**Kick-off: tall display cabinet**

Customers who collect glassware want to show it in the living room and keep everyday things out of sight in the same piece of furniture. We need a tall, floor-standing display cabinet, glazed above and closed below. It is a mid-priced product, and we plan 3,000 a year. It ships flat and is put together at home by two people with hand tools.

**Room**
- Outside, at most 700 mm wide, 470 mm deep and 2,050 mm high, with anything that stands on top.
- Three display spaces at least 330 mm high and two hidden ones at least 250 mm high, each at least 480 mm wide and 330 mm deep. Shelves must not keep the light from the display spaces below them.
- Every shelf carries 5 kg and sags no more than 2 mm.
- At most 70 kg assembled.

**Front**
- Dark, flat and calm: no handles, nothing that sticks out, and no gap wider than 4 mm, except to the floor.
- It must open with one hand, because the other holds a glass.
- It opens to at least 90 degrees, also when furniture of the same depth stands tight against both sides.

**Safety**
- Empty, and not yet fixed to anything, it stands by itself with its front fully open.
- Once it is fixed to a masonry wall, a child of 25 kg who hangs on the top of the open front must not bring it over or tear anything off.
- Any glass breaks into blunt crumbs (EN 12150).

**Where it stands**
- A dry, heated room, wiped with a damp cloth.
- Floors up to 4 mm out of level across the cabinet.
- Skirting boards up to 20 mm thick.

Processes and suppliers are open.

## Design

## What the brief really asks

Three things pull against each other. A front without handles needs some way to open, and that usually needs room behind the door. The calm front allows no gap over 4 mm. And a tall, shallow cabinet with a heavy glazed door wants to fall forward when the door opens.

I take 5 kg (50 N) a shelf as the working load. The worst case for the door is the child: 250 N at the free edge of the open door.

## One door, made in two sections

A pair of doors side by side would halve the swing, but two stiles would stand in front of the middle of the display. Two separate doors, one above the other, need two latches and two pushes. One door over the full height opens everything in one movement.

Made as one frame, that door would need stiles 1,755 mm long. I split it instead: a glazed section 1,153 mm high above a plain board 601.5 mm high, with 1 mm between them in front of the fixed divider. A steel strap, 15 x 80 x 2 mm, bridges the joint near the free edge, keeps the faces flush and passes a push on. One latch then serves both. If the pane breaks, only the upper section is renewed.

## Opening without a handle

A finger recess would break the flat front, so I use a push latch. It needs free travel behind the door, and I give it 8 mm. The strike takes 2 mm of that and the latch's collar 4.5 mm, which leaves 1.5 mm to trip it. The plunger then throws the free edge about 29 mm out.

A latch screwed to the inside at hand height would show through the glass. This one sits in a 10 mm bore in the front edge of the left side, with 2.5 mm of board on each flank, and the door's stile hides it.

## A shell that hides the gap

With single sides and a door laid over their edges, the 8 mm would show from the side. So the carcass of 15 mm board gets an outer shell of 12 mm board, which stands 24 mm forward: 16 mm of door plus 8 mm of gap. The shut door lies flush between the covers with 2.5 mm at the sides and the top. The cover screws go in from inside, and 12 of their 22 heads disappear behind the ends of the fixed panels. The price is about 15 kg of board.

## Hinges that stay inside the shell

With a plain pin behind the door, the front corner would swing 16 mm sideways into the cover. Concealed four-link hinges with the standard 35 mm cup carry the door forward as it turns. The 2.5 mm gap still shrinks to about 1 mm near 20 degrees, so I can't make it much narrower.

On its standard line, 37 mm behind the carcass's front, the hinge leaves 1.5 mm behind the door. I set the plates at 30.5 mm to get 8. The hinges have no springs, because the latch would have to overcome all five. Two carry the lower section and three the glazed one.

## The glazed frame

The members are MDF, 56 x 16 mm. The width adds up: the cup ends 40 mm from the outer edge, 5 mm of board follows, then a groove 11 mm deep. The corners are mitred, glued and held by two dowels each.

The pane is 4 mm grey toughened glass and stands 8 mm deep in a soft channel. No glue touches it, and 3 mm to the board all round takes up its size tolerance.

## Shelves

The two display shelves are 5 mm toughened glass, so that light passes down. The hidden shelf is 15 mm board. As simple beams under 50 N, both sag about 0.4 mm; for the board, 5 x 50 x 554³ / (384 x 2,500 x 107,000) = 0.41 mm. The board shelf is notched over its pins, and soft lips hold the glass down.

## Standing up

Without its door the cabinet weighs about 48 kg, acting 0.18 m behind the front glides: 85 N m. The open door, about 12 kg at 0.31 m in front of them, takes back 36. About 50 N m remains. That is why the glides stand right in the corners, 15 mm behind the carcass's front.

It also means that some 80 N on the free edge tips it, so the wall fixing is compulsory. The child asks for (250 x 0.6 - 50) / 1.81 = 55 N at the wall. Two brackets of 2 mm steel are sized for 100 N each: 100 x 23 / (31 x 2² / 6) = 111 N/mm² at most across the slotted foot, with the wall screw at the top of its slot, below the 140 at which soft steel may yield. The foot's slots let the brackets slide back 25 mm over a skirting board.

## Making 3,000 a year

The boards are faced MDF; its fine core suits the thin walls beside the latch and the groove. They are sawn square, and 1 mm ABS strip is glued on every sawn edge that shows. Long boards get only round holes, drilled in jigs. The router makes the flat-bottomed cam and cup bores, always from one face. The frame members share one section and are lacquered. The lower edges of sides and covers are to be lacquered too.

The gaskets are extruded in one section. Strap, strike and brackets are cut by laser and powder coated, since dies don't pay at this volume. Glass, hinges, latch, cams, dowels, supports, glides and screws are bought.

## Order of assembly

At the factory the boards are banded and the frame is closed round its pane. At home:

1. Screw the covers to the sides, and fit bolts, dowels, latch and hinge plates.
2. Join bottom, divider and inner top between the sides and lock the cams.
3. Add the top cover, then the back, which keeps the carcass square.
4. Fit glides and brackets, level the cabinet and anchor it.
5. Lay in the shelves. This comes before the door, which when open stands about 13 mm inside the opening.
6. Hang both door sections, then screw on the strap.

## Check against the brief

- **Outside size:** met. 610 x 420 x 1,790 mm; 445 deep and 1,827 high with brackets and glides fully out.
- **Spaces:** met. The least height is 356 mm for display, between the glass supports, and 281 mm for the hidden spaces. The narrowest width is 532 mm, beside a hinge, and the shallowest shelf is 373 mm deep.
- **Light past the shelves:** met, the display shelves are clear glass. The grey pane takes some light from all three spaces.
- **Shelf load and sag:** met when new by calculation, about 0.4 mm at 5 kg and 0.2 mm from the shelf's own weight. Creep can triple the board's sag to nearly the 2 mm allowed, so its lasting sag isn't shown. Creep of the board is to be tested; if it sags too far, the shelf must be thicker.
- **Mass:** met. 65 litres of board at 750 kg/m³ is 49 kg, glass adds 10, and fittings bring it to 60 kg.
- **Flat front and gaps:** met, dark grey boards and glass with 2.5 mm at most round the door; under it only the 20 mm to the floor stay open.
- **One-handed opening:** to be tested. Ajar, the door leaves only about 13 mm between its back and the cover's edge, which is tight for large fingers. A push low down also twists the door; I estimate 3.3 mm at 15 N, out of 4.8 mm between strap and divider. If the test fails, the latch needs a longer throw or the door a deeper push gap.
- **Opening angle:** met, 100 degrees. The door crosses the line of the cabinet's side only about 120 mm in front of it.
- **Standing free with the door open:** met by calculation, with the 50 N m above.
- **Child on the door:** the brackets meet it by calculation. Their screws and plugs, the hinges and the mitres are to be tested, and the hinges must be ordered type-tested for 30 kg (EN 15570). Mitres that give way would need steel angles behind them.
- **Safe glass:** met, all toughened.
- **Floor and skirting:** met. The glides adjust by 5 mm, the brackets reach 25 mm. No hole in the bottom gives access to the glides from inside, so the rear pair must be set before the cabinet goes to the wall.
- **Damp cloth:** to be tested. Faces, banded edges and lacquer should resist it. The lower edges of sides and covers are only 20 mm above the floor, where bare MDF would take up water and swell, so they must be sealed with lacquer at the factory, which isn't in the model yet. That costs one more pass, and the sealed edges are part of the test. The room itself is dry and heated, which plain MDF is made for.
- **Flat pack:** met, it comes apart into flat boards. Hand tools are enough except for the two 8 mm holes in the wall, which need a power drill. Masonry leaves little choice there, so this is a question for the buyer: may we expect customers to have or borrow one? Assembly time is to be tested, and so is whether two people manage the heaviest lift, about 40 kg of carcass.
- **Mid price:** not costed. Boards, glass and fittings must be priced before release. The double shell is the first place to look for savings.

design.py (build123d, millimetres) builds the pieces and their assembly, and ends with product, the parts list, where each made piece names the folder of its shop programs. Its other words: bodies: what moves as one, the first standing still; joins: how the copies of a body hold; joints: a tree, each at 0 in the pose drawn; holds_by: the pair that keeps a setting, or hand, or load; stops: copies that meet at the end of a range; loops: pins that close a linkage; followers: pushed along until they touch; order: each copy with the way it comes from, and how far; show: about six seconds of the product at work; comes_out: pulls right out; carries: the load of its use; yearly: how many are made in a year; spec: the ratings, loads, sizes and flows of such a product; turn: leaves its place by turning. Part 1 of 2:

FILE: design.py
"""Tall display cabinet: a carcass in a thin shell, and a push-to-open door in two sections."""
from cmath import phase, rect
from math import acos, degrees, radians, sqrt

from build123d import *


# Shell and carcass; x = 0 is the middle, y = 0 the carcass's front
WIDTH, DEPTH, HEIGHT = 610, 420, 1790
COVER, BOARD, OVERHANG = 12, 15, 8  # the top overhangs at the rear
BAND, EASE = 1, 0.5  # ABS edge band on every sawn edge that shows
BACK = 3
GLIDE, GLIDE_D = 20, 30
TALL = HEIGHT - COVER - GLIDE
HALF = WIDTH / 2 - COVER - BOARD
DIVIDER_Z = 624
LEVELS = [GLIDE + BOARD / 2, DIVIDER_Z, HEIGHT - COVER - BOARD / 2]  # middles of the fixed panels

# System 32: from front to back the holes keep to a grid of 32, which starts 37 behind the front
SYSTEM_D, GRID, SETBACK = 5, 32, 37
CAM_Y = [SETBACK + i * GRID for i in (0, 9)]
DOWEL_Y = [SETBACK + i * GRID for i in (1, 2, 8)]  # two at the front, which carries the open door
PIN_Y = [SETBACK + i * GRID for i in (0, 10)]  # near the edges, so that the loose shelf can't tilt
SUPPORT_Y = [SETBACK + i * GRID for i in (1, 9)]
CAM_D, CAM_DEPTH, CAM_REACH, BOLT_BORE, BOLT_THREAD = 15, 12, 34, 8, 11  # 15 mm cam fitting
DOWEL_D, DOWEL_LENGTH, DOWEL_IN_SIDE = 8, 30, 10
SOCKET_D, SOCKET_DEPTH, SOCKET_FLANGE, SOCKET_PLATE = 10, 11, 3, (56, 22)  # the plate reaches under the side
GLIDE_INSET = GLIDE_D / 2  # the glides stand right in the corners, against tipping
STUD, STUD_PITCH, GLIDE_FLATS, GLIDE_FOOT, LEVELLING = 8, 1.25, 13, 8, 5  # M8 glides for a 13 spanner
BARB, BARB_PITCH = 0.2, 2  # knock-in fittings have three barbs that bite into the board

# Shelves
SHELF_Z, GLASS_Z = 320, [1010, 1388]  # undersides
GLASS, SHELF_DEPTH, GLASS_DEPTH, SHELF_PLAY = 5, 381, 373, 1
GLASS_PLAY = 3  # at each end, for the 2 by which toughened glass may be off its size (EN 12150)
NOTCH_WIDE, NOTCH_LONG, NOTCH_DEEP = 6, 12, 3  # the loose shelf drops over its pins and can't be drawn out
PIN_Z = SHELF_Z + NOTCH_DEEP - SYSTEM_D / 2
PEG, SUPPORT_DROP, SUPPORT_WIDE, SUPPORT_FOOT, SUPPORT_BACK, LEDGE = 8, 10, 9, 4, 1.5, (10, 3)
PAD_WIDE, PAD, PAD_LIP, PAD_GRIP = 6, 1, (6, 2), 0.2  # soft pad under the glass, with a lip that holds it down

# Door
DOOR, REVEAL = 16, 2.5
PUSH_GAP = 8  # room behind the door for the latch's stroke and for the door's twist when it is pushed low down
PROUD = DOOR + PUSH_GAP
OVERLAY = BOARD - REVEAL
DOOR_WIDTH = 2 * (HALF + OVERLAY)
JOINT_Z, JOINT_GAP = 622, 1
LOWER_TALL = JOINT_Z - JOINT_GAP / 2 - GLIDE
UPPER_Z = JOINT_Z + JOINT_GAP / 2
UPPER_TALL = HEIGHT - COVER - REVEAL - UPPER_Z

STILE = 56
MITRE_DOWELS = [19, 33]  # from the outer edge
GROOVE, GROOVE_DEPTH, FRONT_LIP = 6, 11, 4
PANE, PANE_PLAY, GASKET, GASKET_GRIP = 4, 3, 1, 0.3  # the gasket's two feet centre the pane and give to its tolerance
PANE_EDGE, PANE_Z = STILE - GROOVE_DEPTH + PANE_PLAY, FRONT_LIP + GROOVE / 2 - DOOR
PANE_SIZE = (DOOR_WIDTH - 2 * PANE_EDGE, UPPER_TALL - 2 * PANE_EDGE, PANE)

# Concealed hinges with the standard 35 mm cup and 48/6 screw pattern
CUP_D, CUP_DEPTH, CUP_EDGE, CUP_SCREWS, CUP_SCREW_OFFSET, FLANGE = 35, 13, 22.5, 48, 6, 2
HINGE_GAP = 1.5  # the standard hinge leaves this gap on the 37 line, so its plate is set forward by the rest of the push gap
HINGE_Y = HINGE_GAP - PUSH_GAP
HINGE_END, HINGE_MIDDLE = 77, 1218
LOWER_HINGES = [GLIDE + HINGE_END, GLIDE + LOWER_TALL - HINGE_END]
UPPER_HINGES = [UPPER_Z + HINGE_END, HINGE_MIDDLE, UPPER_Z + UPPER_TALL - HINGE_END]
HINGES = LOWER_HINGES + UPPER_HINGES
CUP_FLANGE, CUP_FLANGE_OFFSET = (20, 63, 5), 8.5  # width, length and corner
WING, WINGS, SPINE, SPINE_FRONT = 4, (16, 52, 6), 15, 14
ARM_WIDE, ARM_WALL, ARM_TAIL, ARM_SHOULDER, ARM_EYE, CLAMP_Y, ADJUSTER_Y = 16, 1, 64, 24, 2.5, 55, 32
SETTING = 2  # the slots in plate and arm set height and depth so far each way
# The four pins with the door shut
ARM_OUTER, ARM_INNER, CUP_OUTER, CUP_INNER = (-21, -9), (-7, 4.5), (-2, -9.5), (3.5, -6)
PIN, LINK_PLAY, OUTER_WIDE, OUTER_THICK = 2.4, 0.1, 13.8, 6
INNER_WIDE, INNER_THICK, INNER_EYE, KNEE = 9, 1.5, 2, (-3, -9.8)  # the bowed link stops the door on the cup's rim
OPEN = 96
FULLY_OPEN, AJAR, PRESSED = 100, 2.9, -0.15  # at its stop, thrown by the latch, and pushed in to trip it

# Push latch for a 10 mm edge bore, and the steel fittings
SHEET, FITTING_HOLE, FITTING_SINK = 2, 3.4, 6
LATCH_Z, LATCH_D, LATCH_LENGTH, COLLAR_D, PLUNGER_D, PLUNGER_OUT = 1143, 10, 76, 12, 8, 35
LATCH_NECK, PLUNGER_FOOT, TRIP = 8, 3, 1.5
LATCH_COLLAR = PUSH_GAP - SHEET - TRIP
PLUNGER_STROKE, MAGNET = PLUNGER_OUT - LATCH_COLLAR, (4, 3)
STRIKE, STRIKE_CORNER, STRIKE_EDGE, STRIKE_HOLE = (16, 21), 4, 9, -2  # the screw lies clear of the magnet
STRAP, STRAP_EDGE, STRAP_HOLES = (15, 80), 105, [-32.5, -14.5, 14.5, 32.5]

# Anti-tip brackets: the foot's slots reach over a skirting board, the upright's slot allows for levelling
BRACKET_WIDE, BRACKET_FOOT, BRACKET_HIGH, BRACKET_BEND = 40, 70, 32, 2.5
BRACKET_X, BRACKET_HOLES, BRACKET_SLOT, BRACKET_REACH = [-200, 200], [(-10, -35), (10, -35)], 4.5, 25
WALL_SLOT, WALL_SLOT_Z, WALL_TRAVEL, PLUG = 5.5, 19, 8, (8, 40)

# Wood screws, as diameter and length, and their places
HINGE_SCREW, FITTING_SCREW = (3.5, 15), (3, 15)
COVER_SCREW, BACK_SCREW, BRACKET_SCREW, WALL_SCREW = (3.5, 22), (2.5, 20), (4, 25), (5, 50)
REAR = DEPTH - PROUD
INNER_DEPTH = REAR - OVERHANG - BACK
COVER_DEPTH = DEPTH - OVERHANG - BAND
MIDDLE = REAR - OVERHANG - COVER_DEPTH / 2
COVER_SUNK = 2  # the heads lie this deep, so that 9 of the screw is in the cover and 3 of board over its tip
COVER_Y, COVER_Z = [MIDDLE - 160, MIDDLE + 160], [HINGE_MIDDLE, 1175]  # between the panels, one screw at the front and one at the rear
SIDE_SCREWS = [(y, z) for z in LEVELS for y in COVER_Y] + [*zip(COVER_Y, COVER_Z)]  # six a side lie behind the panels' ends
TOP_SCREWS = [(x, MIDDLE + y) for x in (-200, 0, 200) for y in (-85, 85)]
BRACKET_SCREWS = [(middle + x, REAR + y) for middle in BRACKET_X for x, y in BRACKET_HOLES]
BACK_X, BACK_Z = [-100, 100], [GLIDE + TALL / 2 + 320 * (i - 2.5) for i in range(6)]
BACK_SCREWS = [(s * (HALF + BOARD / 2), z) for s in (-1, 1) for z in BACK_Z] + [(x, z) for x in BACK_X for z in LEVELS]

LEFT, RIGHT, FRONT, BEHIND, UP, DOWN = (-1, 0, 0), (1, 0, 0), (0, -1, 0), (0, 1, 0), (0, 0, 1), (0, 0, -1)
SIDES = (-1, 1)
ON_FLOOR = (Align.CENTER, Align.CENTER, Align.MIN)
HANGING = (Align.CENTER, Align.CENTER, Align.MAX)
FROM_FRONT = (Align.CENTER, Align.MIN, Align.CENTER)


def hole(at, along, d, depth, **more):
    return {"at": at, "along": along, "d": d, "depth": depth, **more}


def pilot(at, along, screw, through):
    """Pilot hole for a screw that has already passed through so much."""
    return hole(at, along, round(0.7 * screw[0], 1), screw[1] - through + 0.5)


def clearance(at, along, screw, thickness):
    return hole(at, along, screw[0] + 0.4, thickness + 2, countersink=2 * screw[0])


def cover_screw_hole(at, along):
    return {**clearance(at, along, COVER_SCREW, BOARD), "countersink": 2 * (COVER_SCREW[0] + COVER_SUNK)}


def drill(holes):
    """Cuts a list of holes into the part that is being built."""
    for h in holes:
        with Locations(Plane(h["at"], z_dir=-Vector(h["along"]))):
            if "countersink" in h:
                CounterSinkHole(h["d"] / 2, h["countersink"] / 2, h["depth"], 90)
            else:
                Hole(h["d"] / 2, h["depth"])


# ---- Carcass and shell

def side_holes(s):
    """s is -1 on the left and 1 on the right; the inner face is x = 0."""
    out = (s, 0, 0)
    holes = []
    for z in LEVELS:
        holes += [hole((0, y, z - GLIDE), out, SYSTEM_D, BOLT_THREAD + 1) for y in CAM_Y]
        holes += [hole((0, y, z - GLIDE), out, DOWEL_D, DOWEL_IN_SIDE) for y in DOWEL_Y]
    holes += [cover_screw_hole((0, y, z - GLIDE), out) for y, z in SIDE_SCREWS]
    holes += [hole((0, y, PIN_Z - GLIDE), out, SYSTEM_D, PEG) for y in PIN_Y]
    holes += [hole((0, y, z - SUPPORT_DROP - GLIDE), out, SYSTEM_D, PEG) for z in GLASS_Z for y in SUPPORT_Y]
    holes += [pilot((s * BOARD / 2, INNER_DEPTH, z - GLIDE), FRONT, BACK_SCREW, BACK) for z in BACK_Z]
    if s < 0:
        return holes + [hole((-BOARD / 2, BAND, LATCH_Z - GLIDE), BEHIND, LATCH_D, LATCH_LENGTH)]
    return holes + [pilot((0, HINGE_Y + SETBACK, z + dz - GLIDE), out, HINGE_SCREW, WING) for z in HINGES for dz in (-GRID / 2, GRID / 2)]


def make_side(s):
    with BuildPart() as side:
        with Locations((s * BOARD / 2, BAND, TALL / 2)):
            Box(BOARD, INNER_DEPTH - BAND, TALL, align=FROM_FRONT)
        drill(side_holes(s))
    return side.part


def make_left_side():
    return make_side(-1)


def make_right_side():
    return make_side(1)


# The pilots are the same at the front and the rear, so that one cover fits either side
SIDE_COVER_HOLES = [pilot((-COVER / 2, y - MIDDLE, z - GLIDE), RIGHT, COVER_SCREW, BOARD - COVER_SUNK)
                    for y in COVER_Y for z in LEVELS + COVER_Z]


def make_side_cover():
    with BuildPart() as cover:
        Box(COVER, COVER_DEPTH, TALL, align=ON_FLOOR)
        drill(SIDE_COVER_HOLES)
    return cover.part


TOP_COVER_HOLES = ([pilot((x, y, -COVER / 2), UP, COVER_SCREW, BOARD - COVER_SUNK) for x, y in TOP_SCREWS]
                   + [pilot((x, y, COVER / 2), DOWN, BRACKET_SCREW, SHEET) for x, y in BRACKET_SCREWS])


def make_top_cover():
    with BuildPart() as cover:
        with Locations((0, BAND - PROUD)):
            Box(WIDTH - 2 * BAND, DEPTH - BAND, COVER, align=FROM_FRONT)
        drill(TOP_COVER_HOLES)
    return cover.part


CAMS = [(s * (HALF - CAM_REACH), y) for s in (-1, 1) for y in CAM_Y]
GLIDES = [(s * (HALF - GLIDE_INSET), y) for s in (-1, 1) for y in (GLIDE_INSET, INNER_DEPTH - GLIDE_INSET)]
PANEL_HOLES = ([hole((s * HALF, y, 0), (-s, 0, 0), BOLT_BORE, CAM_REACH) for s in (-1, 1) for y in CAM_Y]
               + [hole((s * HALF, y, 0), (-s, 0, 0), DOWEL_D, DOWEL_LENGTH - DOWEL_IN_SIDE + 1) for s in (-1, 1) for y in DOWEL_Y]
               + [pilot((x, INNER_DEPTH, 0), FRONT, BACK_SCREW, BACK) for x in BACK_X])
INNER_TOP_HOLES = (PANEL_HOLES + [cover_screw_hole((x, y, -BOARD / 2), UP) for x, y in TOP_SCREWS]
                   + [pilot((x, y, BOARD / 2), DOWN, BRACKET_SCREW, SHEET + COVER) for x, y in BRACKET_SCREWS])


def make_panel(face, holes, sockets=()):
    """A fixed panel; its cam bores open downward (face -1) or upward (face 1)."""
    with BuildPart() as panel:
        with Locations((0, BAND)):
            Box(2 * HALF, INNER_DEPTH - BAND, BOARD, align=FROM_FRONT)
        with Locations(*[(x, y, face * BOARD / 2) for x, y in CAMS]):
            Hole(CAM_D / 2, CAM_DEPTH)
        for x, y in sockets:
            with Locations((x, y, face * BOARD / 2)):
                Hole(SOCKET_D / 2, SOCKET_DEPTH + 1)
        drill(holes)
    return panel.part


def make_bottom():
    return make_panel(-1, PANEL_HOLES, GLIDES)


def make_divider():
    return make_panel(-1, PANEL_HOLES)


def make_inner_top():
    return make_panel(1, INNER_TOP_HOLES)


BACK_WIDTH = 2 * (HALF + BOARD - SHELF_PLAY)
BACK_HOLES = [clearance((x, BACK / 2, z - GLIDE), FRONT, BACK_SCREW, BACK) for x, z in BACK_SCREWS]


def make_back():
    with BuildPart() as back:
        Box(BACK_WIDTH, BACK, TALL, align=ON_FLOOR)
        drill(BACK_HOLES)
    return back.part


SHELF_WIDTH, GLASS_WIDTH = 2 * (HALF - SHELF_PLAY), 2 * (HALF - GLASS_PLAY)
SHELF_Y = INNER_DEPTH - SHELF_PLAY - SHELF_DEPTH


def make_shelf():
    with BuildPart() as shelf:
        with Locations((0, SHELF_Y + BAND, BOARD / 2)):
            Box(SHELF_WIDTH, SHELF_DEPTH - BAND, BOARD, align=FROM_FRONT)
        with BuildSketch(), Locations(*[(s * SHELF_WIDTH / 2, y) for s in SIDES for y in PIN_Y]):
            SlotOverall(2 * NOTCH_LONG, NOTCH_WIDE)
        extrude(amount=NOTCH_DEEP, mode=Mode.SUBTRACT)
    return shelf.part


def make_glass_shelf():
    with BuildPart() as shelf:
        Box(GLASS_WIDTH, GLASS_DEPTH, GLASS, align=ON_FLOOR)
        chamfer(shelf.edges(), 0.5)
    return shelf.part


# ---- Edge bands: each runs along x, its show face at z = 0

LATCH_BAND_HOLES = [hole((LATCH_Z - GLIDE - TALL / 2, 0, 0), DOWN, LATCH_D + 0.5, BAND + 4)]  # the latch's barbs pass it


def make_band(length, board, holes=()):
    with BuildPart() as band:
        Box(length, board, BAND, align=HANGING)
        fillet(band.edges().filter_by(Axis.X).group_by(Axis.Z)[-1], EASE)
        drill(holes)
    return band.part


def make_cover_band():
    return make_band(TALL, COVER)


def make_side_band():
    return make_band(TALL, BOARD)


def make_latch_band():
    return make_band(TALL, BOARD, LATCH_BAND_HOLES)


def make_top_band():
    return make_band(WIDTH, COVER)


def make_end_band():
    return make_band(DEPTH - BAND, COVER)


def make_panel_band():
    return make_band(2 * HALF, BOARD)


def make_shelf_band():
    return make_band(SHELF_WIDTH, BOARD)


def make_long_door_band():
    return make_band(LOWER_TALL, DOOR)


def make_short_door_band():
    return make_band(DOOR_WIDTH - 2 * BAND, DOOR)


# ---- Door: each section lies on its front, the inner face at z = 0 and the hinge edge at x = 0

STRAP_X, STRIKE_X = DOOR_WIDTH - STRAP_EDGE, DOOR_WIDTH - STRIKE_EDGE
LOWER_CUPS = [(CUP_EDGE, z - GLIDE) for z in LOWER_HINGES]


def cup_screws(cups):
    return [(x + CUP_SCREW_OFFSET, y + s * CUP_SCREWS / 2) for x, y in cups for s in (-1, 1)]


def cup_pilots(places):
    return [pilot((x, y, 0), DOWN, HINGE_SCREW, FLANGE) for x, y in places]


def fitting_pilots(places):
    return [pilot((x, y, 0), DOWN, FITTING_SCREW, SHEET) for x, y in places]


LOWER_PILOTS = cup_pilots(cup_screws(LOWER_CUPS)) + fitting_pilots((STRAP_X, JOINT_Z + z - GLIDE) for z in STRAP_HOLES[:2])


def make_lower_door():
    with BuildPart() as door:
        with Locations((DOOR_WIDTH / 2, LOWER_TALL / 2)):
            Box(DOOR_WIDTH - 2 * BAND, LOWER_TALL - 2 * BAND, DOOR, align=HANGING)
        with Locations(*LOWER_CUPS):
            Hole(CUP_D / 2, CUP_DEPTH)
        drill(LOWER_PILOTS)
    return door.part


# Each member of the frame and its gasket run along x, anticlockwise round the pane, with the door's outer edge at y = 0
STILE_CUPS = [(UPPER_Z + UPPER_TALL - z, CUP_EDGE) for z in UPPER_HINGES]
HINGE_STILE_PILOTS = cup_pilots((x + s * CUP_SCREWS / 2, y + CUP_SCREW_OFFSET) for x, y in STILE_CUPS for s in SIDES)
LATCH_STILE_PILOTS = fitting_pilots([(LATCH_Z - UPPER_Z, STRIKE_EDGE - STRIKE_HOLE)])
BOTTOM_RAIL_PILOTS = fitting_pilots((STRAP_X, JOINT_Z + z - UPPER_Z) for z in STRAP_HOLES[2:])
# The gasket is an H: two legs that grip the glass, a web under its edge, and two feet
GASKET_HALF = [(PANE_EDGE, PANE / 2), (STILE, PANE / 2 - GASKET_GRIP), (STILE, GROOVE / 2), (STILE - GROOVE_DEPTH, GROOVE / 2),
               (STILE - GROOVE_DEPTH, PANE / 2), (PANE_EDGE - GASKET, PANE / 2)]
GASKET_SECTION = GASKET_HALF + [(y, -z) for y, z in reversed(GASKET_HALF)]


def mitre_holes(length):
    return [hole((x, y, -DOOR / 2), (s, -1, 0), DOWEL_D, DOWEL_LENGTH / 2 + 1) for y in MITRE_DOWELS for s, x in ((1, y), (-1, length - y))]


def mitre(length):
    """Cuts both ends of the part that is being built."""
    split(bisect_by=Plane((0, 0, 0), z_dir=(1, -1, 0)))
    split(bisect_by=Plane((length, 0, 0), z_dir=(-1, -1, 0)))


def make_member(length, pilots=(), cups=()):
    with BuildPart() as member:
        with BuildSketch(Plane.YZ) as section:
            Rectangle(STILE, DOOR, align=(Align.MIN, Align.MAX))
            chamfer(section.vertices(), EASE)
            with Locations((STILE, PANE_Z)):
                Rectangle(2 * GROOVE_DEPTH, GROOVE, mode=Mode.SUBTRACT)
        extrude(amount=length)
        mitre(length)
        for place in cups:
            with Locations(place):
                Hole(CUP_D / 2, CUP_DEPTH)
        drill([*mitre_holes(length), *pilots])
    return member.part


def make_hinge_stile():
    return make_member(UPPER_TALL, HINGE_STILE_PILOTS, STILE_CUPS)


def make_latch_stile():
    return make_member(UPPER_TALL, LATCH_STILE_PILOTS)


def make_bottom_rail():
    return make_member(DOOR_WIDTH, BOTTOM_RAIL_PILOTS)


def make_top_rail():
    return make_member(DOOR_WIDTH)


def make_gasket(length):
    with BuildPart() as gasket:
        with BuildSketch(Plane.YZ):
            Polygon(*GASKET_SECTION, align=None)
        extrude(amount=length, dir=RIGHT)
        mitre(length)
    return gasket.part


def make_long_gasket():
    return make_gasket(UPPER_TALL)


def make_short_gasket():
    return make_gasket(DOOR_WIDTH)


def make_pane():
    with BuildPart() as pane:
        Box(*PANE_SIZE)
    return pane.part


# ---- Steel fittings

def sunk(places):
    return [hole((x, y, SHEET), DOWN, FITTING_HOLE, SHEET + 2, countersink=FITTING_SINK) for x, y in places]


STRAP_SUNK, STRIKE_SUNK = sunk((0, y) for y in STRAP_HOLES), sunk([(STRIKE_HOLE, 0)])


def make_strap():
    with BuildPart() as strap:
        with BuildSketch():
            SlotOverall(STRAP[1], STRAP[0], rotation=90)
        extrude(amount=SHEET)
        drill(STRAP_SUNK)
    return strap.part


def make_strike():
    with BuildPart() as strike:
        with BuildSketch():
            RectangleRounded(*STRIKE, STRIKE_CORNER)
        extrude(amount=SHEET)
        drill(STRIKE_SUNK)
    return strike.part


def make_wall_bracket():
    with BuildPart() as bracket:
        with BuildSketch(Plane.YZ) as section:
            Polygon((0, 0), (0, BRACKET_HIGH), (-SHEET, BRACKET_HIGH), (-SHEET, SHEET), (-BRACKET_FOOT, SHEET), (-BRACKET_FOOT, 0), align=None)
            fillet(section.vertices().sort_by_distance((0, 0))[1], BRACKET_BEND)
            fillet(section.vertices().sort_by_distance((0, 0))[0], BRACKET_BEND + SHEET)
        extrude(amount=BRACKET_WIDE / 2, both=True)
        fillet(bracket.edges().filter_by(lambda e: abs(e.length - SHEET) < 0.01), STRIKE_CORNER)
        with BuildSketch(), Locations(*[(x, y - BRACKET_REACH / 2) for x, y in BRACKET_HOLES]):
            SlotCenterToCenter(BRACKET_REACH, BRACKET_SLOT, rotation=90)
        extrude(amount=SHEET, mode=Mode.SUBTRACT)
        with BuildSketch(Plane.XZ), Locations((0, WALL_SLOT_Z)):
            SlotCenterToCenter(WALL_TRAVEL, WALL_SLOT, rotation=90)
        extrude(amount=SHEET, mode=Mode.SUBTRACT)
    return bracket.part

# ---- Bought hinge, drawn shut; the origin is on the right side's inner face, 37 before the plate's screws

def cross_recess(plane, size):
    with Locations(plane):
        Box(size, size / 4, size, mode=Mode.SUBTRACT)
        Box(size / 4, size, size, mode=Mode.SUBTRACT)

def make_hinge_plate():
    with BuildPart() as plate:
        with BuildSketch(Plane.YZ), Locations((SETBACK, 0)):
            RectangleRounded(*WINGS)
        extrude(amount=-WING)
        with Locations((0, SPINE_FRONT)):
            Box(SPINE, ARM_TAIL - SPINE_FRONT, ARM_WIDE - 2 * ARM_WALL - 2 * LINK_PLAY, align=(Align.MAX, Align.MIN, Align.CENTER))
        for width, taper, depth in ((2 * HINGE_SCREW[0], 45, HINGE_SCREW[0] / 2), (HINGE_SCREW[0] + 0.4, 0, WING)):  # countersunk slots
            with BuildSketch(Plane.YZ.offset(-WING)), Locations((SETBACK, -GRID / 2), (SETBACK, GRID / 2)):
                SlotCenterToCenter(2 * SETTING, width, rotation=90)
            extrude(amount=depth, taper=taper, mode=Mode.SUBTRACT)
        drill([hole((-SPINE, CLAMP_Y, 0), RIGHT, 4, 10)])
    return plate.part


def make_hinge_arm():
    top, nose, skirt = -SPINE - ARM_WALL, ARM_OUTER[0] - ARM_EYE, -WING - 0.5
    with BuildPart() as arm:
        with BuildSketch():
            Polygon((nose, ARM_OUTER[1]), (nose + 2 * ARM_EYE, ARM_OUTER[1]), (-SPINE, 1.5), (ARM_INNER[0], ARM_INNER[1] - ARM_EYE),
                    (skirt, ARM_INNER[1]), (skirt, ARM_TAIL), (top, ARM_TAIL), (top, ARM_SHOULDER), (nose, 2.5), align=None)
            with Locations(ARM_OUTER, ARM_INNER):
                Circle(ARM_EYE)
        extrude(amount=ARM_WIDE / 2, both=True)
        with BuildSketch():
            Polygon((nose - 1, -16), (0, -16), (0, ARM_TAIL), (-SPINE, ARM_TAIL), (-SPINE, ARM_SHOULDER), (nose + ARM_WALL, 2.5),
                    (nose + ARM_WALL, -4.5), (nose - 1, -4.5), align=None)
        extrude(amount=ARM_WIDE / 2 - ARM_WALL, both=True, mode=Mode.SUBTRACT)
        with Locations(ARM_OUTER, ARM_INNER):
            Cylinder(PIN / 2, ARM_WIDE)
        with BuildSketch(Plane.YZ.offset(top)), Locations((CLAMP_Y, 0)):  # the slot sets the door's depth
            SlotCenterToCenter(2 * SETTING, 4.2)
        extrude(amount=ARM_WALL, mode=Mode.SUBTRACT)
        with Locations(Plane((top, ADJUSTER_Y, 0), z_dir=LEFT)):  # head of the side adjuster, its thread inside the unit
            Cylinder(3.5, 1.5, align=ON_FLOOR)
        cross_recess(Plane((top - 2, ADJUSTER_Y, 0), z_dir=LEFT), 4)
    return arm.part


def make_outer_link():
    line = Line(ARM_OUTER, CUP_OUTER)
    with BuildPart() as link:
        with BuildSketch():
            SlotArc(line, OUTER_THICK)
        extrude(amount=OUTER_WIDE / 2, both=True)
        with BuildSketch(), Locations((ARM_OUTER[0] + 3, CUP_OUTER[1] - 2.2)):  # channel for the inner link
            Rectangle(25, 8, align=Align.MIN)
        extrude(amount=INNER_WIDE / 2 + 0.5, both=True, mode=Mode.SUBTRACT)
        with Locations((-10, -0.1)):  # room for the cup's rim and inner pin
            Hole(8)
        with Locations(ARM_OUTER, CUP_OUTER):
            Hole(PIN / 2 + LINK_PLAY / 2)
    return link.part


def make_inner_link():
    bow = ThreePointArc(ARM_INNER, KNEE, CUP_INNER)
    with BuildPart() as link:
        with BuildSketch():
            SlotArc(bow, INNER_THICK)
            with Locations(ARM_INNER, CUP_INNER):
                Circle(INNER_EYE)
        extrude(amount=INNER_WIDE / 2, both=True)
        with Locations(ARM_INNER):
            Cylinder(INNER_EYE, OUTER_WIDE)
        with Locations(ARM_INNER, CUP_INNER):
            Hole(PIN / 2 + LINK_PLAY / 2)
    return link.part


def make_hinge_cup():
    face = Plane((OVERLAY - CUP_EDGE, -HINGE_GAP, 0), x_dir=LEFT, z_dir=BEHIND)
    radius, pocket = CUP_D / 2 - 0.1, ARM_WIDE + 1
    with BuildPart() as cup:
        with BuildSketch(face.offset(1)):
            Circle(radius)
        extrude(amount=-(CUP_DEPTH + 0.8))
        with BuildSketch(face), Locations((CUP_FLANGE_OFFSET, 0)):
            RectangleRounded(*CUP_FLANGE)
        extrude(amount=FLANGE)
        with BuildSketch(face.offset(FLANGE)):
            Circle(radius - 0.7)
            Rectangle(CUP_D, pocket, mode=Mode.INTERSECT)
        extrude(amount=-(FLANGE + CUP_DEPTH - 1), mode=Mode.SUBTRACT)
        with Locations(CUP_INNER):
            Cylinder(PIN / 2, pocket)
        with Locations(*[(*CUP_OUTER, s * (pocket + INNER_WIDE + 1) / 4) for s in (-1, 1)]):
            Cylinder(PIN / 2, (pocket - INNER_WIDE - 1) / 2)
        with Locations(*[(*CUP_OUTER, s * (OUTER_WIDE / 2 + LINK_PLAY + 1)) for s in (-1, 1)]):
            Cylinder(PIN, 2)
        drill([clearance(face.from_local_coords((x, y, FLANGE)), FRONT, HINGE_SCREW, FLANGE) for x, y in cup_screws([(0, 0)])])
    return cup.part


def linkage(angle):
    """With the door at this angle: the turns of the outer and the inner link."""
    a1, a2, c1, c2 = (complex(*p) for p in (ARM_OUTER, ARM_INNER, CUP_OUTER, CUP_INNER))
    span = (c2 - c1) * rect(1, radians(angle))
    outer, inner, base = abs(c1 - a1), abs(c2 - a2), a1 + span - a2
    p2 = a2 + rect(inner, phase(base) + acos((inner**2 + abs(base)**2 - outer**2) / (2 * inner * abs(base))))
    p1 = p2 - span
    return degrees(phase((p1 - a1) / (c1 - a1))), degrees(phase((p2 - a2) / (c2 - a2))), (p1.real, p1.imag), (p2.real, p2.imag)


# ---- Other bought fittings

def turned(*profile):
    with BuildPart() as part:
        with BuildSketch(Plane.XZ):
            Polygon(*profile, align=None)
        revolve(axis=Axis.Z)
    return part.part


def barbs(d, start):
    """Profile of three barbs on a shank that is driven in toward -z."""
    return [point for i in range(3) for point in ((d / 2, start + i * BARB_PITCH), (d / 2 + BARB, start + (i + 1) * BARB_PITCH))] + [
        (d / 2, start + 3 * BARB_PITCH)]


def make_peg():
    r = SYSTEM_D / 2
    return turned((0, 0), (0, 0.5 - PEG), (r - 0.5, 0.5 - PEG), *barbs(SYSTEM_D, 1 - PEG), (r, 0))


def make_latch_housing():
    # The bought latch has its spring and heart-shaped track inside
    r, bore, neck = LATCH_D / 2, PLUNGER_D / 2 + 0.5, PLUNGER_D / 2 + 0.1
    floor = -(LATCH_NECK + PLUNGER_FOOT + PLUNGER_STROKE)
    return turned((0, -LATCH_LENGTH), (r - 0.1, -LATCH_LENGTH), (r - 0.1, -LATCH_NECK), *barbs(LATCH_D, -LATCH_NECK), (r, 0),
                  (COLLAR_D / 2, 0), (COLLAR_D / 2, LATCH_COLLAR), (neck, LATCH_COLLAR), (neck, -LATCH_NECK), (bore, -LATCH_NECK), (bore, floor), (0, floor))


def make_latch_plunger():
    r, foot = PLUNGER_D / 2, -LATCH_NECK - PLUNGER_FOOT
    return turned((0, foot), (r + 0.4, foot), (r + 0.4, -LATCH_NECK), (r, -LATCH_NECK), (r, PLUNGER_OUT - 0.5), (r - 0.5, PLUNGER_OUT),
                  (MAGNET[0] / 2, PLUNGER_OUT), (MAGNET[0] / 2, PLUNGER_OUT - MAGNET[1]), (0, PLUNGER_OUT - MAGNET[1]))


def make_latch_magnet():
    with BuildPart() as magnet:
        Cylinder(MAGNET[0] / 2 + 0.05, MAGNET[1], align=HANGING)
    return magnet.part


def make_cam_bolt():
    neck, head = CAM_REACH - 9, CAM_REACH - 3
    return turned((0, -BOLT_THREAD), (3, -BOLT_THREAD), (3, 0), (3.9, 0), (3.9, neck), (1.75, neck), (1.75, head), (3, head), (3, head + 4), (0, head + 4))


def make_cam():
    """Drawn locked, with the bolt coming from +x; half a turn anticlockwise, its mouth faces the bolt."""
    axis, high = BOARD / 2, CAM_DEPTH - 0.2
    with BuildPart() as cam:
        Cylinder(CAM_D / 2 - 0.15, high, align=HANGING)
        with BuildSketch(Plane.XY.offset(3.3 - axis)):
            Circle(3 * sqrt(2) + 0.01)
            Rectangle(CAM_D, 6.5, align=(Align.MAX, Align.CENTER))
        extrude(amount=-high, mode=Mode.SUBTRACT)
        with Locations((0, 1.8, -axis)):
            Box(CAM_D, CAM_D, 3.6, align=(Align.CENTER, Align.MAX, Align.CENTER), mode=Mode.SUBTRACT)
        cross_recess(Plane.XY, 6)
    return cam.part


def make_dowel():
    r, low, high = (DOWEL_D - 0.15) / 2, -DOWEL_IN_SIDE, DOWEL_LENGTH - DOWEL_IN_SIDE
    return turned((0, low), (r - 1, low), (r, low + 1), (r, high - 1), (r - 1, high), (0, high))


def make_shelf_pin():
    with BuildPart() as pin:
        add(make_peg())
        Cylinder(SYSTEM_D / 2, PEG + 0.5, align=ON_FLOOR)
    return pin.part


def make_glass_support():
    """The peg points to +x."""
    with BuildPart() as support:
        with BuildSketch(Plane.YZ):
            Circle(SUPPORT_WIDE / 2)
            Rectangle(SUPPORT_WIDE, SUPPORT_DROP - PAD, align=(Align.CENTER, Align.MIN))
        extrude(amount=-SUPPORT_FOOT)
        with Locations((0, 0, SUPPORT_DROP - PAD)):
            Box(LEDGE[0], SUPPORT_WIDE, LEDGE[1], align=(Align.MAX, Align.CENTER, Align.MAX))
        fillet(support.edges().filter_by(Axis.Z).group_by(Axis.X)[0], 3)
        Box(SUPPORT_BACK, SUPPORT_WIDE, SUPPORT_DROP + GLASS + PAD_LIP[1], align=(Align.MAX, Align.CENTER, Align.MIN))
        add(make_peg(), rotation=(0, -90, 0))
    return support.part


def make_support_pad():
    back, web, tip, top = -SUPPORT_BACK, -SUPPORT_BACK - PAD, 1 - LEDGE[0], GLASS + PAD_LIP[1]
    with BuildPart() as pad:
        with BuildSketch(Plane.XZ), Locations((0, SUPPORT_DROP)):
            Polygon((back, -PAD), (back, top), (-PAD_LIP[0], GLASS + PAD), (-PAD_LIP[0], GLASS - PAD_GRIP), (web, GLASS),
                    (web, 0), (tip, 0), (tip, -PAD), align=None)
        extrude(amount=PAD_WIDE / 2, both=True)
    return pad.part


def make_glide_socket():
    r, teeth = SOCKET_D / 2, [(x, -z) for x, z in barbs(SOCKET_D, 1 - SOCKET_DEPTH)]
    with BuildPart() as socket:
        add(turned((STUD / 2, SOCKET_DEPTH), (r, SOCKET_DEPTH), *teeth, (r, 0), (STUD / 2, 0)))
        with BuildSketch():
            SlotOverall(*SOCKET_PLATE)
            Circle(STUD / 2, mode=Mode.SUBTRACT)
        extrude(amount=-SOCKET_FLANGE)
    return socket.part


def make_glide():
    with BuildPart() as glide:
        Cylinder(GLIDE_D / 2, GLIDE_FOOT, align=ON_FLOOR)
        chamfer(glide.edges().sort_by(Axis.Z)[-1], GLIDE_FOOT / 2)
        with BuildSketch():
            RegularPolygon(GLIDE_FLATS / 2, 6, major_radius=False)
        extrude(amount=GLIDE - SOCKET_FLANGE)
        Cylinder(STUD / 2, GLIDE + SOCKET_DEPTH, align=ON_FLOOR)
    return glide.part


def make_wood_screw(d, length):
    with BuildPart() as screw:
        add(turned((0, 0), (0, -length), (0.1, -length), (d / 2, 1.2 * d - length), (d / 2, -d / 2), (d, 0)))
        cross_recess(Plane.XY, 0.9 * d)
    return screw.part


def make_pan_screw(d, length):
    with BuildPart() as screw:
        add(turned((0, -length), (0.1, -length), (d / 2, 1.2 * d - length), (d / 2, 0), (d, 0), (d, 0.4 * d), (0.7 * d, 0.7 * d), (0, 0.7 * d)))
        cross_recess(Plane.XY.offset(0.7 * d), 0.9 * d)
    return screw.part


def make_wall_plug():
    with BuildPart() as plug:
        Cylinder(PLUG[0] / 2, PLUG[1], align=HANGING)
        Hole(0.35 * WALL_SCREW[0])
    return plug.part


def make_arm_screw():
    with BuildPart() as screw:
        add(turned((0, -8), (2, -8), (2, 0), (4, 0), (4, 1.8), (2.7, 3.1), (0, 3.1)))
        cross_recess(Plane.XY.offset(3.1), 4)
    return screw.part


# ---- Places

def facing(at, way):
    return Plane(at, z_dir=way).location


def on_edge(at, way, along):
    return Plane(at, x_dir=along, z_dir=way).location


def axle(pin):
    return [HALF + pin[0], HINGE_Y + pin[1], HINGES[2]]


OUTER_TURN, INNER_TURN, OUTER_PIN, INNER_PIN = linkage(OPEN)
CORNERS = [Pos(HALF, HINGE_Y, z) for z in HINGES]
OUTER_SWING = Pos(*ARM_OUTER) * Rot(Z=OUTER_TURN) * Pos(*ARM_OUTER).inverse()
INNER_SWING = Pos(*ARM_INNER) * Rot(Z=INNER_TURN) * Pos(*ARM_INNER).inverse()
DOOR_SWING = Pos(*INNER_PIN) * Rot(Z=OPEN) * Pos(*CUP_INNER).inverse()
ON_DOOR = Pos(HALF, HINGE_Y) * DOOR_SWING * Plane((OVERLAY, -HINGE_GAP, 0), x_dir=LEFT, z_dir=BEHIND).location
ON_LOWER, ON_UPPER = ON_DOOR * Pos(0, GLIDE), ON_DOOR * Pos(0, UPPER_Z)
ON_PANEL = ON_LOWER * Pos(DOOR_WIDTH / 2, LOWER_TALL / 2, -DOOR / 2)
MEMBERS = [ON_UPPER * Pos(corner) * Rot(Z=90 * i) for i, corner in enumerate([(0, 0), (DOOR_WIDTH, 0), (DOOR_WIDTH, UPPER_TALL), (0, UPPER_TALL)])]
MITRES = [member * facing((y, y, -DOOR / 2), (1, -1, 0)) * Pos(0, 0, DOWEL_IN_SIDE - DOWEL_LENGTH / 2) for member in MEMBERS for y in MITRE_DOWELS]
INWARD = tuple(Plane(ON_DOOR).z_dir)
ON_LATCH = facing((-HALF - BOARD / 2, 0, LATCH_Z), FRONT)
CAM_PLANES = [Plane((x, y, z + face * BOARD / 2), x_dir=(x, 0, 0), z_dir=(0, 0, face)) for z, face in zip(LEVELS, (-1, -1, 1)) for x, y in CAMS]
SUPPORTS = [Pos(s * HALF, y, z - SUPPORT_DROP) * Rot(Z=90 - 90 * s) for s in SIDES for z in GLASS_Z for y in SUPPORT_Y]

if __name__ == "__main__":
    side_cover, glass_shelf, short_gasket, long_gasket = make_side_cover(), make_glass_shelf(), make_short_gasket(), make_long_gasket()
    cover_band, end_band, panel_band = make_cover_band(), make_end_band(), make_panel_band()
    long_door_band, short_door_band = make_long_door_band(), make_short_door_band()
    plate, arm, outer_link, inner_link, cup = make_hinge_plate(), make_hinge_arm(), make_outer_link(), make_inner_link(), make_hinge_cup()
    cam, bolt, dowel, pin, support = make_cam(), make_cam_bolt(), make_dowel(), make_shelf_pin(), make_glass_support()
    socket, glide, arm_screw, pad, bracket = make_glide_socket(), make_glide(), make_arm_screw(), make_support_pad(), make_wall_bracket()
    hinge_screw, fitting_screw, cover_screw, back_screw = (make_wood_screw(*size) for size in (HINGE_SCREW, FITTING_SCREW, COVER_SCREW, BACK_SCREW))
    bracket_screw, wall_screw, plug = make_pan_screw(*BRACKET_SCREW), make_pan_screw(*WALL_SCREW), make_wall_plug()
    assembly = Compound(children=[
        Pos(-HALF, 0, GLIDE) * make_left_side(),  # Left side-1
        Pos(HALF, 0, GLIDE) * make_right_side(),  # Right side-1
        *[Pos(s * (WIDTH - COVER) / 2, MIDDLE, GLIDE) * Rot(Z=90 - 90 * s) * side_cover for s in SIDES],  # Side cover
        Pos(0, 0, LEVELS[0]) * make_bottom(),  # Bottom-1
        Pos(0, 0, LEVELS[1]) * make_divider(),  # Divider-1
        Pos(0, 0, LEVELS[2]) * make_inner_top(),  # Inner top-1
        Pos(0, 0, HEIGHT - COVER / 2) * make_top_cover(),  # Top cover-1
        Pos(0, INNER_DEPTH + BACK / 2, GLIDE) * make_back(),  # Back-1
        Pos(0, 0, SHELF_Z) * make_shelf(),  # Shelf-1
        on_edge((-HALF - BOARD / 2, 0, GLIDE + TALL / 2), FRONT, UP) * make_latch_band(),  # Latch band-1
        on_edge((HALF + BOARD / 2, 0, GLIDE + TALL / 2), FRONT, UP) * make_side_band(),  # Side band-1
        *[on_edge((s * (WIDTH - COVER) / 2, -PROUD, GLIDE + TALL / 2), FRONT, UP) * cover_band for s in SIDES],  # Cover band
        on_edge((0, -PROUD, HEIGHT - COVER / 2), FRONT, RIGHT) * make_top_band(),  # Top band-1
        *[on_edge((s * WIDTH / 2, REAR - (DEPTH - BAND) / 2, HEIGHT - COVER / 2), (s, 0, 0), BEHIND) * end_band for s in SIDES],  # End band
        *[on_edge((0, 0, z), FRONT, RIGHT) * panel_band for z in LEVELS],  # Panel band
        on_edge((0, SHELF_Y, SHELF_Z + BOARD / 2), FRONT, RIGHT) * make_shelf_band(),  # Shelf band-1
        *[Pos(0, INNER_DEPTH - SHELF_PLAY - GLASS_DEPTH / 2, z) * glass_shelf for z in GLASS_Z],  # Glass shelf
        *[facing((s * HALF, y, PIN_Z), (-s, 0, 0)) * pin for s in SIDES for y in PIN_Y],  # Shelf pin
        *[place * support for place in SUPPORTS],  # Glass support
        *[place * pad for place in SUPPORTS],  # Support pad
        *[facing((s * HALF, y, z), (-s, 0, 0)) * bolt for s in SIDES for z in LEVELS for y in CAM_Y],  # Cam bolt
        *[facing((s * HALF, y, z), (-s, 0, 0)) * dowel for s in SIDES for z in LEVELS for y in DOWEL_Y],  # Dowel
        *[plane.location * cam for plane in CAM_PLANES],  # Cam
        *[facing((s * (HALF + COVER_SUNK), y, z), (-s, 0, 0)) * cover_screw for s in SIDES for y, z in SIDE_SCREWS],  # Cover screw
        *[facing((x, y, LEVELS[2] - BOARD / 2 + COVER_SUNK), DOWN) * cover_screw for x, y in TOP_SCREWS],  # Cover screw
        *[facing((x, INNER_DEPTH + BACK, z), BEHIND) * back_screw for x, z in BACK_SCREWS],  # Back screw
        *[Pos(x, y, GLIDE) * socket for x, y in GLIDES],  # Glide socket
        *[Pos(x, y) * glide for x, y in GLIDES],  # Glide
        *[Pos(x, REAR, HEIGHT) * bracket for x in BRACKET_X],  # Wall bracket
        *[Pos(x, y, HEIGHT + SHEET) * bracket_screw for x, y in BRACKET_SCREWS],  # Bracket screw
        *[facing((x, REAR, HEIGHT + WALL_SLOT_Z), FRONT) * plug for x in BRACKET_X],  # Wall plug
        *[facing((x, REAR - SHEET, HEIGHT + WALL_SLOT_Z), FRONT) * wall_screw for x in BRACKET_X],  # Wall screw
        ON_LATCH * make_latch_housing(),  # Latch housing-1
        ON_LATCH * make_latch_plunger(),  # Latch plunger-1
        ON_LATCH * Pos(0, 0, PLUNGER_OUT) * make_latch_magnet(),  # Latch magnet-1
        *[corner * plate for corner in CORNERS],  # Hinge plate
        *[corner * facing((-WING, SETBACK, s * GRID / 2), LEFT) * hinge_screw for corner in CORNERS for s in SIDES],  # Plate screw
        *[corner * arm for corner in CORNERS],  # Hinge arm
        *[corner * facing((-SPINE - ARM_WALL, CLAMP_Y, 0), LEFT) * arm_screw for corner in CORNERS],  # Arm screw
        *[corner * OUTER_SWING * outer_link for corner in CORNERS],  # Outer link
        *[corner * INNER_SWING * inner_link for corner in CORNERS],  # Inner link
        *[corner * DOOR_SWING * cup for corner in CORNERS],  # Hinge cup
        *[ON_DOOR * Pos(x, y, FLANGE) * hinge_screw for x, y in cup_screws((CUP_EDGE, z) for z in HINGES)],  # Cup screw
        ON_LOWER * make_lower_door(),  # Lower door-1
        *[ON_PANEL * on_edge((s * DOOR_WIDTH / 2, 0, 0), (s, 0, 0), BEHIND) * long_door_band for s in SIDES],  # Long door band
        *[ON_PANEL * on_edge((0, s * LOWER_TALL / 2, 0), (0, s, 0), RIGHT) * short_door_band for s in SIDES],  # Short door band
        MEMBERS[0] * make_bottom_rail(),  # Bottom rail-1
        MEMBERS[1] * make_latch_stile(),  # Latch stile-1
        MEMBERS[2] * make_top_rail(),  # Top rail-1
        MEMBERS[3] * make_hinge_stile(),  # Hinge stile-1
        *[place * dowel for place in MITRES],  # Mitre dowel
        *[member * Pos(0, 0, PANE_Z) * short_gasket for member in MEMBERS[0::2]],  # Short gasket

        *[member * Pos(0, 0, PANE_Z) * long_gasket for member in MEMBERS[1::2]],  # Long gasket

        ON_UPPER * Pos(DOOR_WIDTH / 2, UPPER_TALL / 2, PANE_Z) * make_pane(),  # Pane-1
        ON_DOOR * Pos(STRAP_X, JOINT_Z) * make_strap(),  # Strap-1
        ON_DOOR * Pos(STRIKE_X, LATCH_Z) * make_strike(),  # Strike-1
        *[ON_DOOR * Pos(STRAP_X, JOINT_Z + z, SHEET) * fitting_screw for z in STRAP_HOLES],  # Fitting screw
        ON_DOOR * Pos(STRIKE_X + STRIKE_HOLE, LATCH_Z, SHEET) * fitting_screw,  # Fitting screw-5
    ])


def copies(name, last, first=1):
    return [f"{name}-{i}" for i in range(first, last + 1)]


def put(names, way, travel=60):
    return {"put": names, "from": way, "travel": travel}


def door_at(angle):
    """The door's turn on the outer link, from where it stands."""
    return angle - linkage(angle)[0] - (OPEN - OUTER_TURN)


def in_door(x, y):
    """A direction in the door's plane: x away from the hinges, y up."""
    door = Plane(ON_DOOR)
    return tuple((x * door.x_dir + y * door.y_dir).normalized())


def side_steps(name, n, way):
    def share(piece, each):
        return copies(piece, each * (n + 1), each * n + 1)

    return [{"put": [f"@Side cover-{n + 1}"]}, put([f"@{name}"], way), put(share("Cover screw", 8), way), put(share("Cam bolt", 6) + share("Dowel", 9), way)]


def half_frame(name, i, s):
    """A stile with the rail that follows it, and their gaskets."""
    return {"group": name, "steps": [
        {"put": [FRAME[i - 1]]}, put(copies("Mitre dowel", 2 * i + 2, 2 * i + 1), in_door(s, -s)), put([FRAME[i]], in_door(s, -s)),
        put([GASKETS[i - 1]], in_door(s, 0)), put([GASKETS[i]], in_door(s, s))]}


def support_steps(first, last, way):
    return [put([f"Glass support-{i}", f"Support pad-{i}"], way) for i in range(first, last + 1)]


def hinge_steps(first, last):
    return ([put([f"{part}-{i}" for part in ("Hinge cup", "Outer link", "Inner link", "Hinge arm")], INWARD) for i in range(first, last + 1)]
            + [put(copies("Cup screw", 2 * last, 2 * first - 1), INWARD)])


def made(names, material, finish):
    return {name: {"folder": name.lower().replace(" ", "_"), "material": material, "finish": finish} for name in names}


def bought(name, material, finish, **more):
    return {"bought": name, "material": material, "finish": finish, **more}


def wood_screw(size):
    return {"bought": "WOOD {}x{}".format(*size), "finish": "blackened steel"}


def thread(male, d, pitch, start, end):
    return [{"male": male, "d": d, "pitch": pitch, "from": start, "to": end}]


def pan_screw(d, length):
    return bought(f"pan-head chipboard screw {d} x {length}", "cold-heading steel C10C", "zinc steel",
                  threads=thread(True, d, -0.45 * d, [0, 0, 0], [0, 0, -length]))


HINGE = bought("concealed hinge, 35 mm cup, 100 degrees, unsprung", "steel DC01", "blackened steel")
LATCH = bought("magnetic push latch for a 10 mm bore", "acetal (POM)", "#777777 plastic")
SUPPORT = bought("glass shelf support with barbed 5 mm peg and soft hold-down pad", "zinc", "nickel")
DOWEL = bought("fluted dowel 8 x 30", "beech", "beech")
FRAME = ["Bottom rail-1", "Latch stile-1", "Top rail-1", "Hinge stile-1"]
GASKETS = ["Short gasket-1", "Long gasket-1", "Short gasket-2", "Long gasket-2"]
PANELS = ["Bottom-1", "Divider-1", "Inner top-1"]
SIDE_NAMES = ["Left side-1", "Right side-1"]
BANDED = {  # each board with its bands, and the way that they face
    "Left side-1": {"Latch band-1": FRONT}, "Right side-1": {"Side band-1": FRONT}, "Shelf-1": {"Shelf band-1": FRONT},
    **{f"Side cover-{i}": {f"Cover band-{i}": FRONT} for i in (1, 2)},
    **{name: {f"Panel band-{i}": FRONT} for i, name in enumerate(PANELS, 1)},
    "Top cover-1": {"End band-1": LEFT, "End band-2": RIGHT, "Top band-1": FRONT},
    "Lower door-1": {"Short door band-1": DOWN, "Short door band-2": UP, "Long door band-1": in_door(-1, 0), "Long door band-2": in_door(1, 0)},
}

product = {
    "name": "Tall display cabinet with a part-glazed door",
    "yearly": 3000,
    "pieces": {
        **made(["Left side", "Right side", "Side cover", "Top cover", "Bottom", "Divider", "Inner top", "Back", "Shelf", "Lower door"],
               "MDF", "#414141 plastic"),
        **made(["Hinge stile", "Latch stile", "Top rail", "Bottom rail"], "MDF", "#414141 paint"),
        **made(["Cover band", "Side band", "Latch band", "Top band", "End band", "Panel band", "Shelf band", "Long door band", "Short door band"],
               "ABS", "#414141 plastic"),
        **made(["Long gasket", "Short gasket"], "TPE", "black rubber"),
        **made(["Strap", "Strike", "Wall bracket"], "steel DC01", "black paint"),
        "Pane": bought("grey toughened glass {:g} x {:g} x {}".format(*PANE_SIZE), "glass", "#55514f clear glass"),
        "Glass shelf": bought(f"toughened glass {GLASS_WIDTH:g} x {GLASS_DEPTH} x {GLASS}, ground edges", "glass", "clear"),
        "Hinge cup": HINGE, "Outer link": HINGE, "Inner link": HINGE, "Hinge arm": HINGE,
        "Hinge plate": bought("cruciform mounting plate, holes 32 apart", "steel DC01", "blackened steel", grams=25,
                              threads=thread(False, 4, 0.7, [-SPINE, CLAMP_Y, 0], [10 - SPINE, CLAMP_Y, 0])),
        "Latch housing": LATCH, "Latch plunger": LATCH,
        "Latch magnet": {**LATCH, "material": "steel", "finish": "blackened steel"},
        "Cam": bought("cam connector 15 x 12", "zinc", "zinc"),
        "Cam bolt": bought("cam bolt 34 for a 5 mm hole", "cold-heading steel C10C", "zinc steel",
                           threads=thread(True, 6, -2, [0, 0, 0], [0, 0, -BOLT_THREAD])),
        "Dowel": DOWEL, "Mitre dowel": DOWEL,
        "Shelf pin": bought("barbed shelf pin 5 x 16", "cold-heading steel C10C", "nickel"),
        "Glass support": SUPPORT, "Support pad": {**SUPPORT, "material": "rubber", "finish": "grey rubber"},
        "Glide socket": bought("barbed knock-in socket M8 for a 10 mm bore, with carcass plate", "cold-heading steel C10C", "zinc steel",
                               threads=thread(False, STUD, STUD_PITCH, [0, 0, -SOCKET_FLANGE], [0, 0, SOCKET_DEPTH])),
        "Glide": bought(f"glide M8, {GLIDE} high, adjustable by {LEVELLING}", "PA6", "black plastic",  # the foot is moulded on a steel stud
                        threads=thread(True, STUD, STUD_PITCH, [0, 0, GLIDE - SOCKET_FLANGE], [0, 0, GLIDE + SOCKET_DEPTH])),
        "Arm screw": {"bought": "ISO7045 M4x8", "finish": "blackened steel"},
        "Plate screw": wood_screw(HINGE_SCREW), "Cup screw": wood_screw(HINGE_SCREW), "Fitting screw": wood_screw(FITTING_SCREW),
        "Cover screw": wood_screw(COVER_SCREW), "Back screw": wood_screw(BACK_SCREW),
        "Bracket screw": pan_screw(*BRACKET_SCREW), "Wall screw": pan_screw(*WALL_SCREW),
        "Wall plug": bought("nylon wall anchor {} x {}".format(*PLUG), "PA6", "grey plastic"),
    },
    "bodies": {
        "carcass": SIDE_NAMES,
        "outer links": copies("Outer link", 5),
        "inner links": copies("Inner link", 5),
        "door": ["Lower door-1", *BANDED["Lower door-1"], *FRAME, *GASKETS, "Pane-1", "Strap-1", "Strike-1", *copies("Mitre dowel", 8),
                 *copies("Hinge cup", 5), *copies("Cup screw", 10), *copies("Fitting screw", 5)],
        "plunger": ["Latch plunger-1", "Latch magnet-1"],
        **{f"glide {i}": [f"Glide-{i}"] for i in range(1, 5)},
    },
    "joins": [
        *[[band, board, "glue"] for board, bands in BANDED.items() for band in bands],  # hot melt
        # The pane is shut in the grooves of the glued frame; the glazed section is renewed as a whole
        *[[FRAME[i - 1], FRAME[i], "glue"] for i in range(4)],
        *[[name, FRAME[i // 2 - j], "glue"] for i, name in enumerate(copies("Mitre dowel", 8)) for j in (0, 1)],
        *[[name, SIDE_NAMES[i // 9], "glue"] for i, name in enumerate(copies("Dowel", 18))],  # dry in the panels
        *[[name, SIDE_NAMES[i // 2], "press"] for i, name in enumerate(copies("Shelf pin", 4))],
        *[[name, SIDE_NAMES[i // 4], "press"] for i, name in enumerate(copies("Glass support", 8))],
        *[[name, "Bottom-1", "press"] for name in copies("Glide socket", 4)],
        ["Latch housing-1", "Left side-1", "press"],
        ["Latch magnet-1", "Latch plunger-1", "press"],
        *[["Shelf-1", name, "rests"] for name in copies("Shelf pin", 4)],
        *[[f"Glass shelf-{i // 2 % 2 + 1}", name, "rests"] for i, name in enumerate(copies("Support pad", 8))],
    ],
    "joints": [
        {"name": "outer link", "type": "hinge", "on": "carcass", "moves": "outer links", "at": axle(ARM_OUTER), "axis": UP},
        {"name": "inner link", "type": "hinge", "on": "carcass", "moves": "inner links", "at": axle(ARM_INNER), "axis": UP},
        {"name": "door", "type": "hinge", "on": "outer links", "moves": "door", "at": axle(OUTER_PIN), "axis": UP,
         "range": [door_at(PRESSED), door_at(FULLY_OPEN)],  # on the swinging link; against the carcass it opens by FULLY_OPEN
         "holds_by": "hand"},  # open, it swings freely; shut, the latch's magnet holds the strike
        {"name": "plunger", "type": "slide", "on": "carcass", "moves": "plunger", "at": tuple(ON_LATCH.position), "axis": BEHIND,
         "range": [0, PLUNGER_STROKE]},
        # A glide levels over its first four turns, with a diameter of thread or more still in the socket; further on it comes out
        *[{"name": f"glide {i}", "type": "screw", "on": "carcass", "moves": f"glide {i}", "at": [x, y, GLIDE], "axis": DOWN, "pitch": STUD_PITCH,
           "range": [0, 360 * (SOCKET_DEPTH + SOCKET_FLANGE + 1) / STUD_PITCH], "comes_out": True} for i, (x, y) in enumerate(GLIDES, 1)],
    ],
    "loops": [{"between": ["inner links", "door"], "at": axle(INNER_PIN), "axis": UP}],
    "stops": [{"joint": "door", "at": door_at(FULLY_OPEN), "between": ["Hinge cup-3", "Inner link-3"]},
              {"joint": "door", "at": door_at(PRESSED), "between": ["Strike-1", "Latch housing-1"]}],
    # The spring inside drives the plunger out; at every second push its track holds it in
    "followers": [{"joint": "plunger", "between": ["Latch plunger-1", "Strike-1"], "toward": -1}],
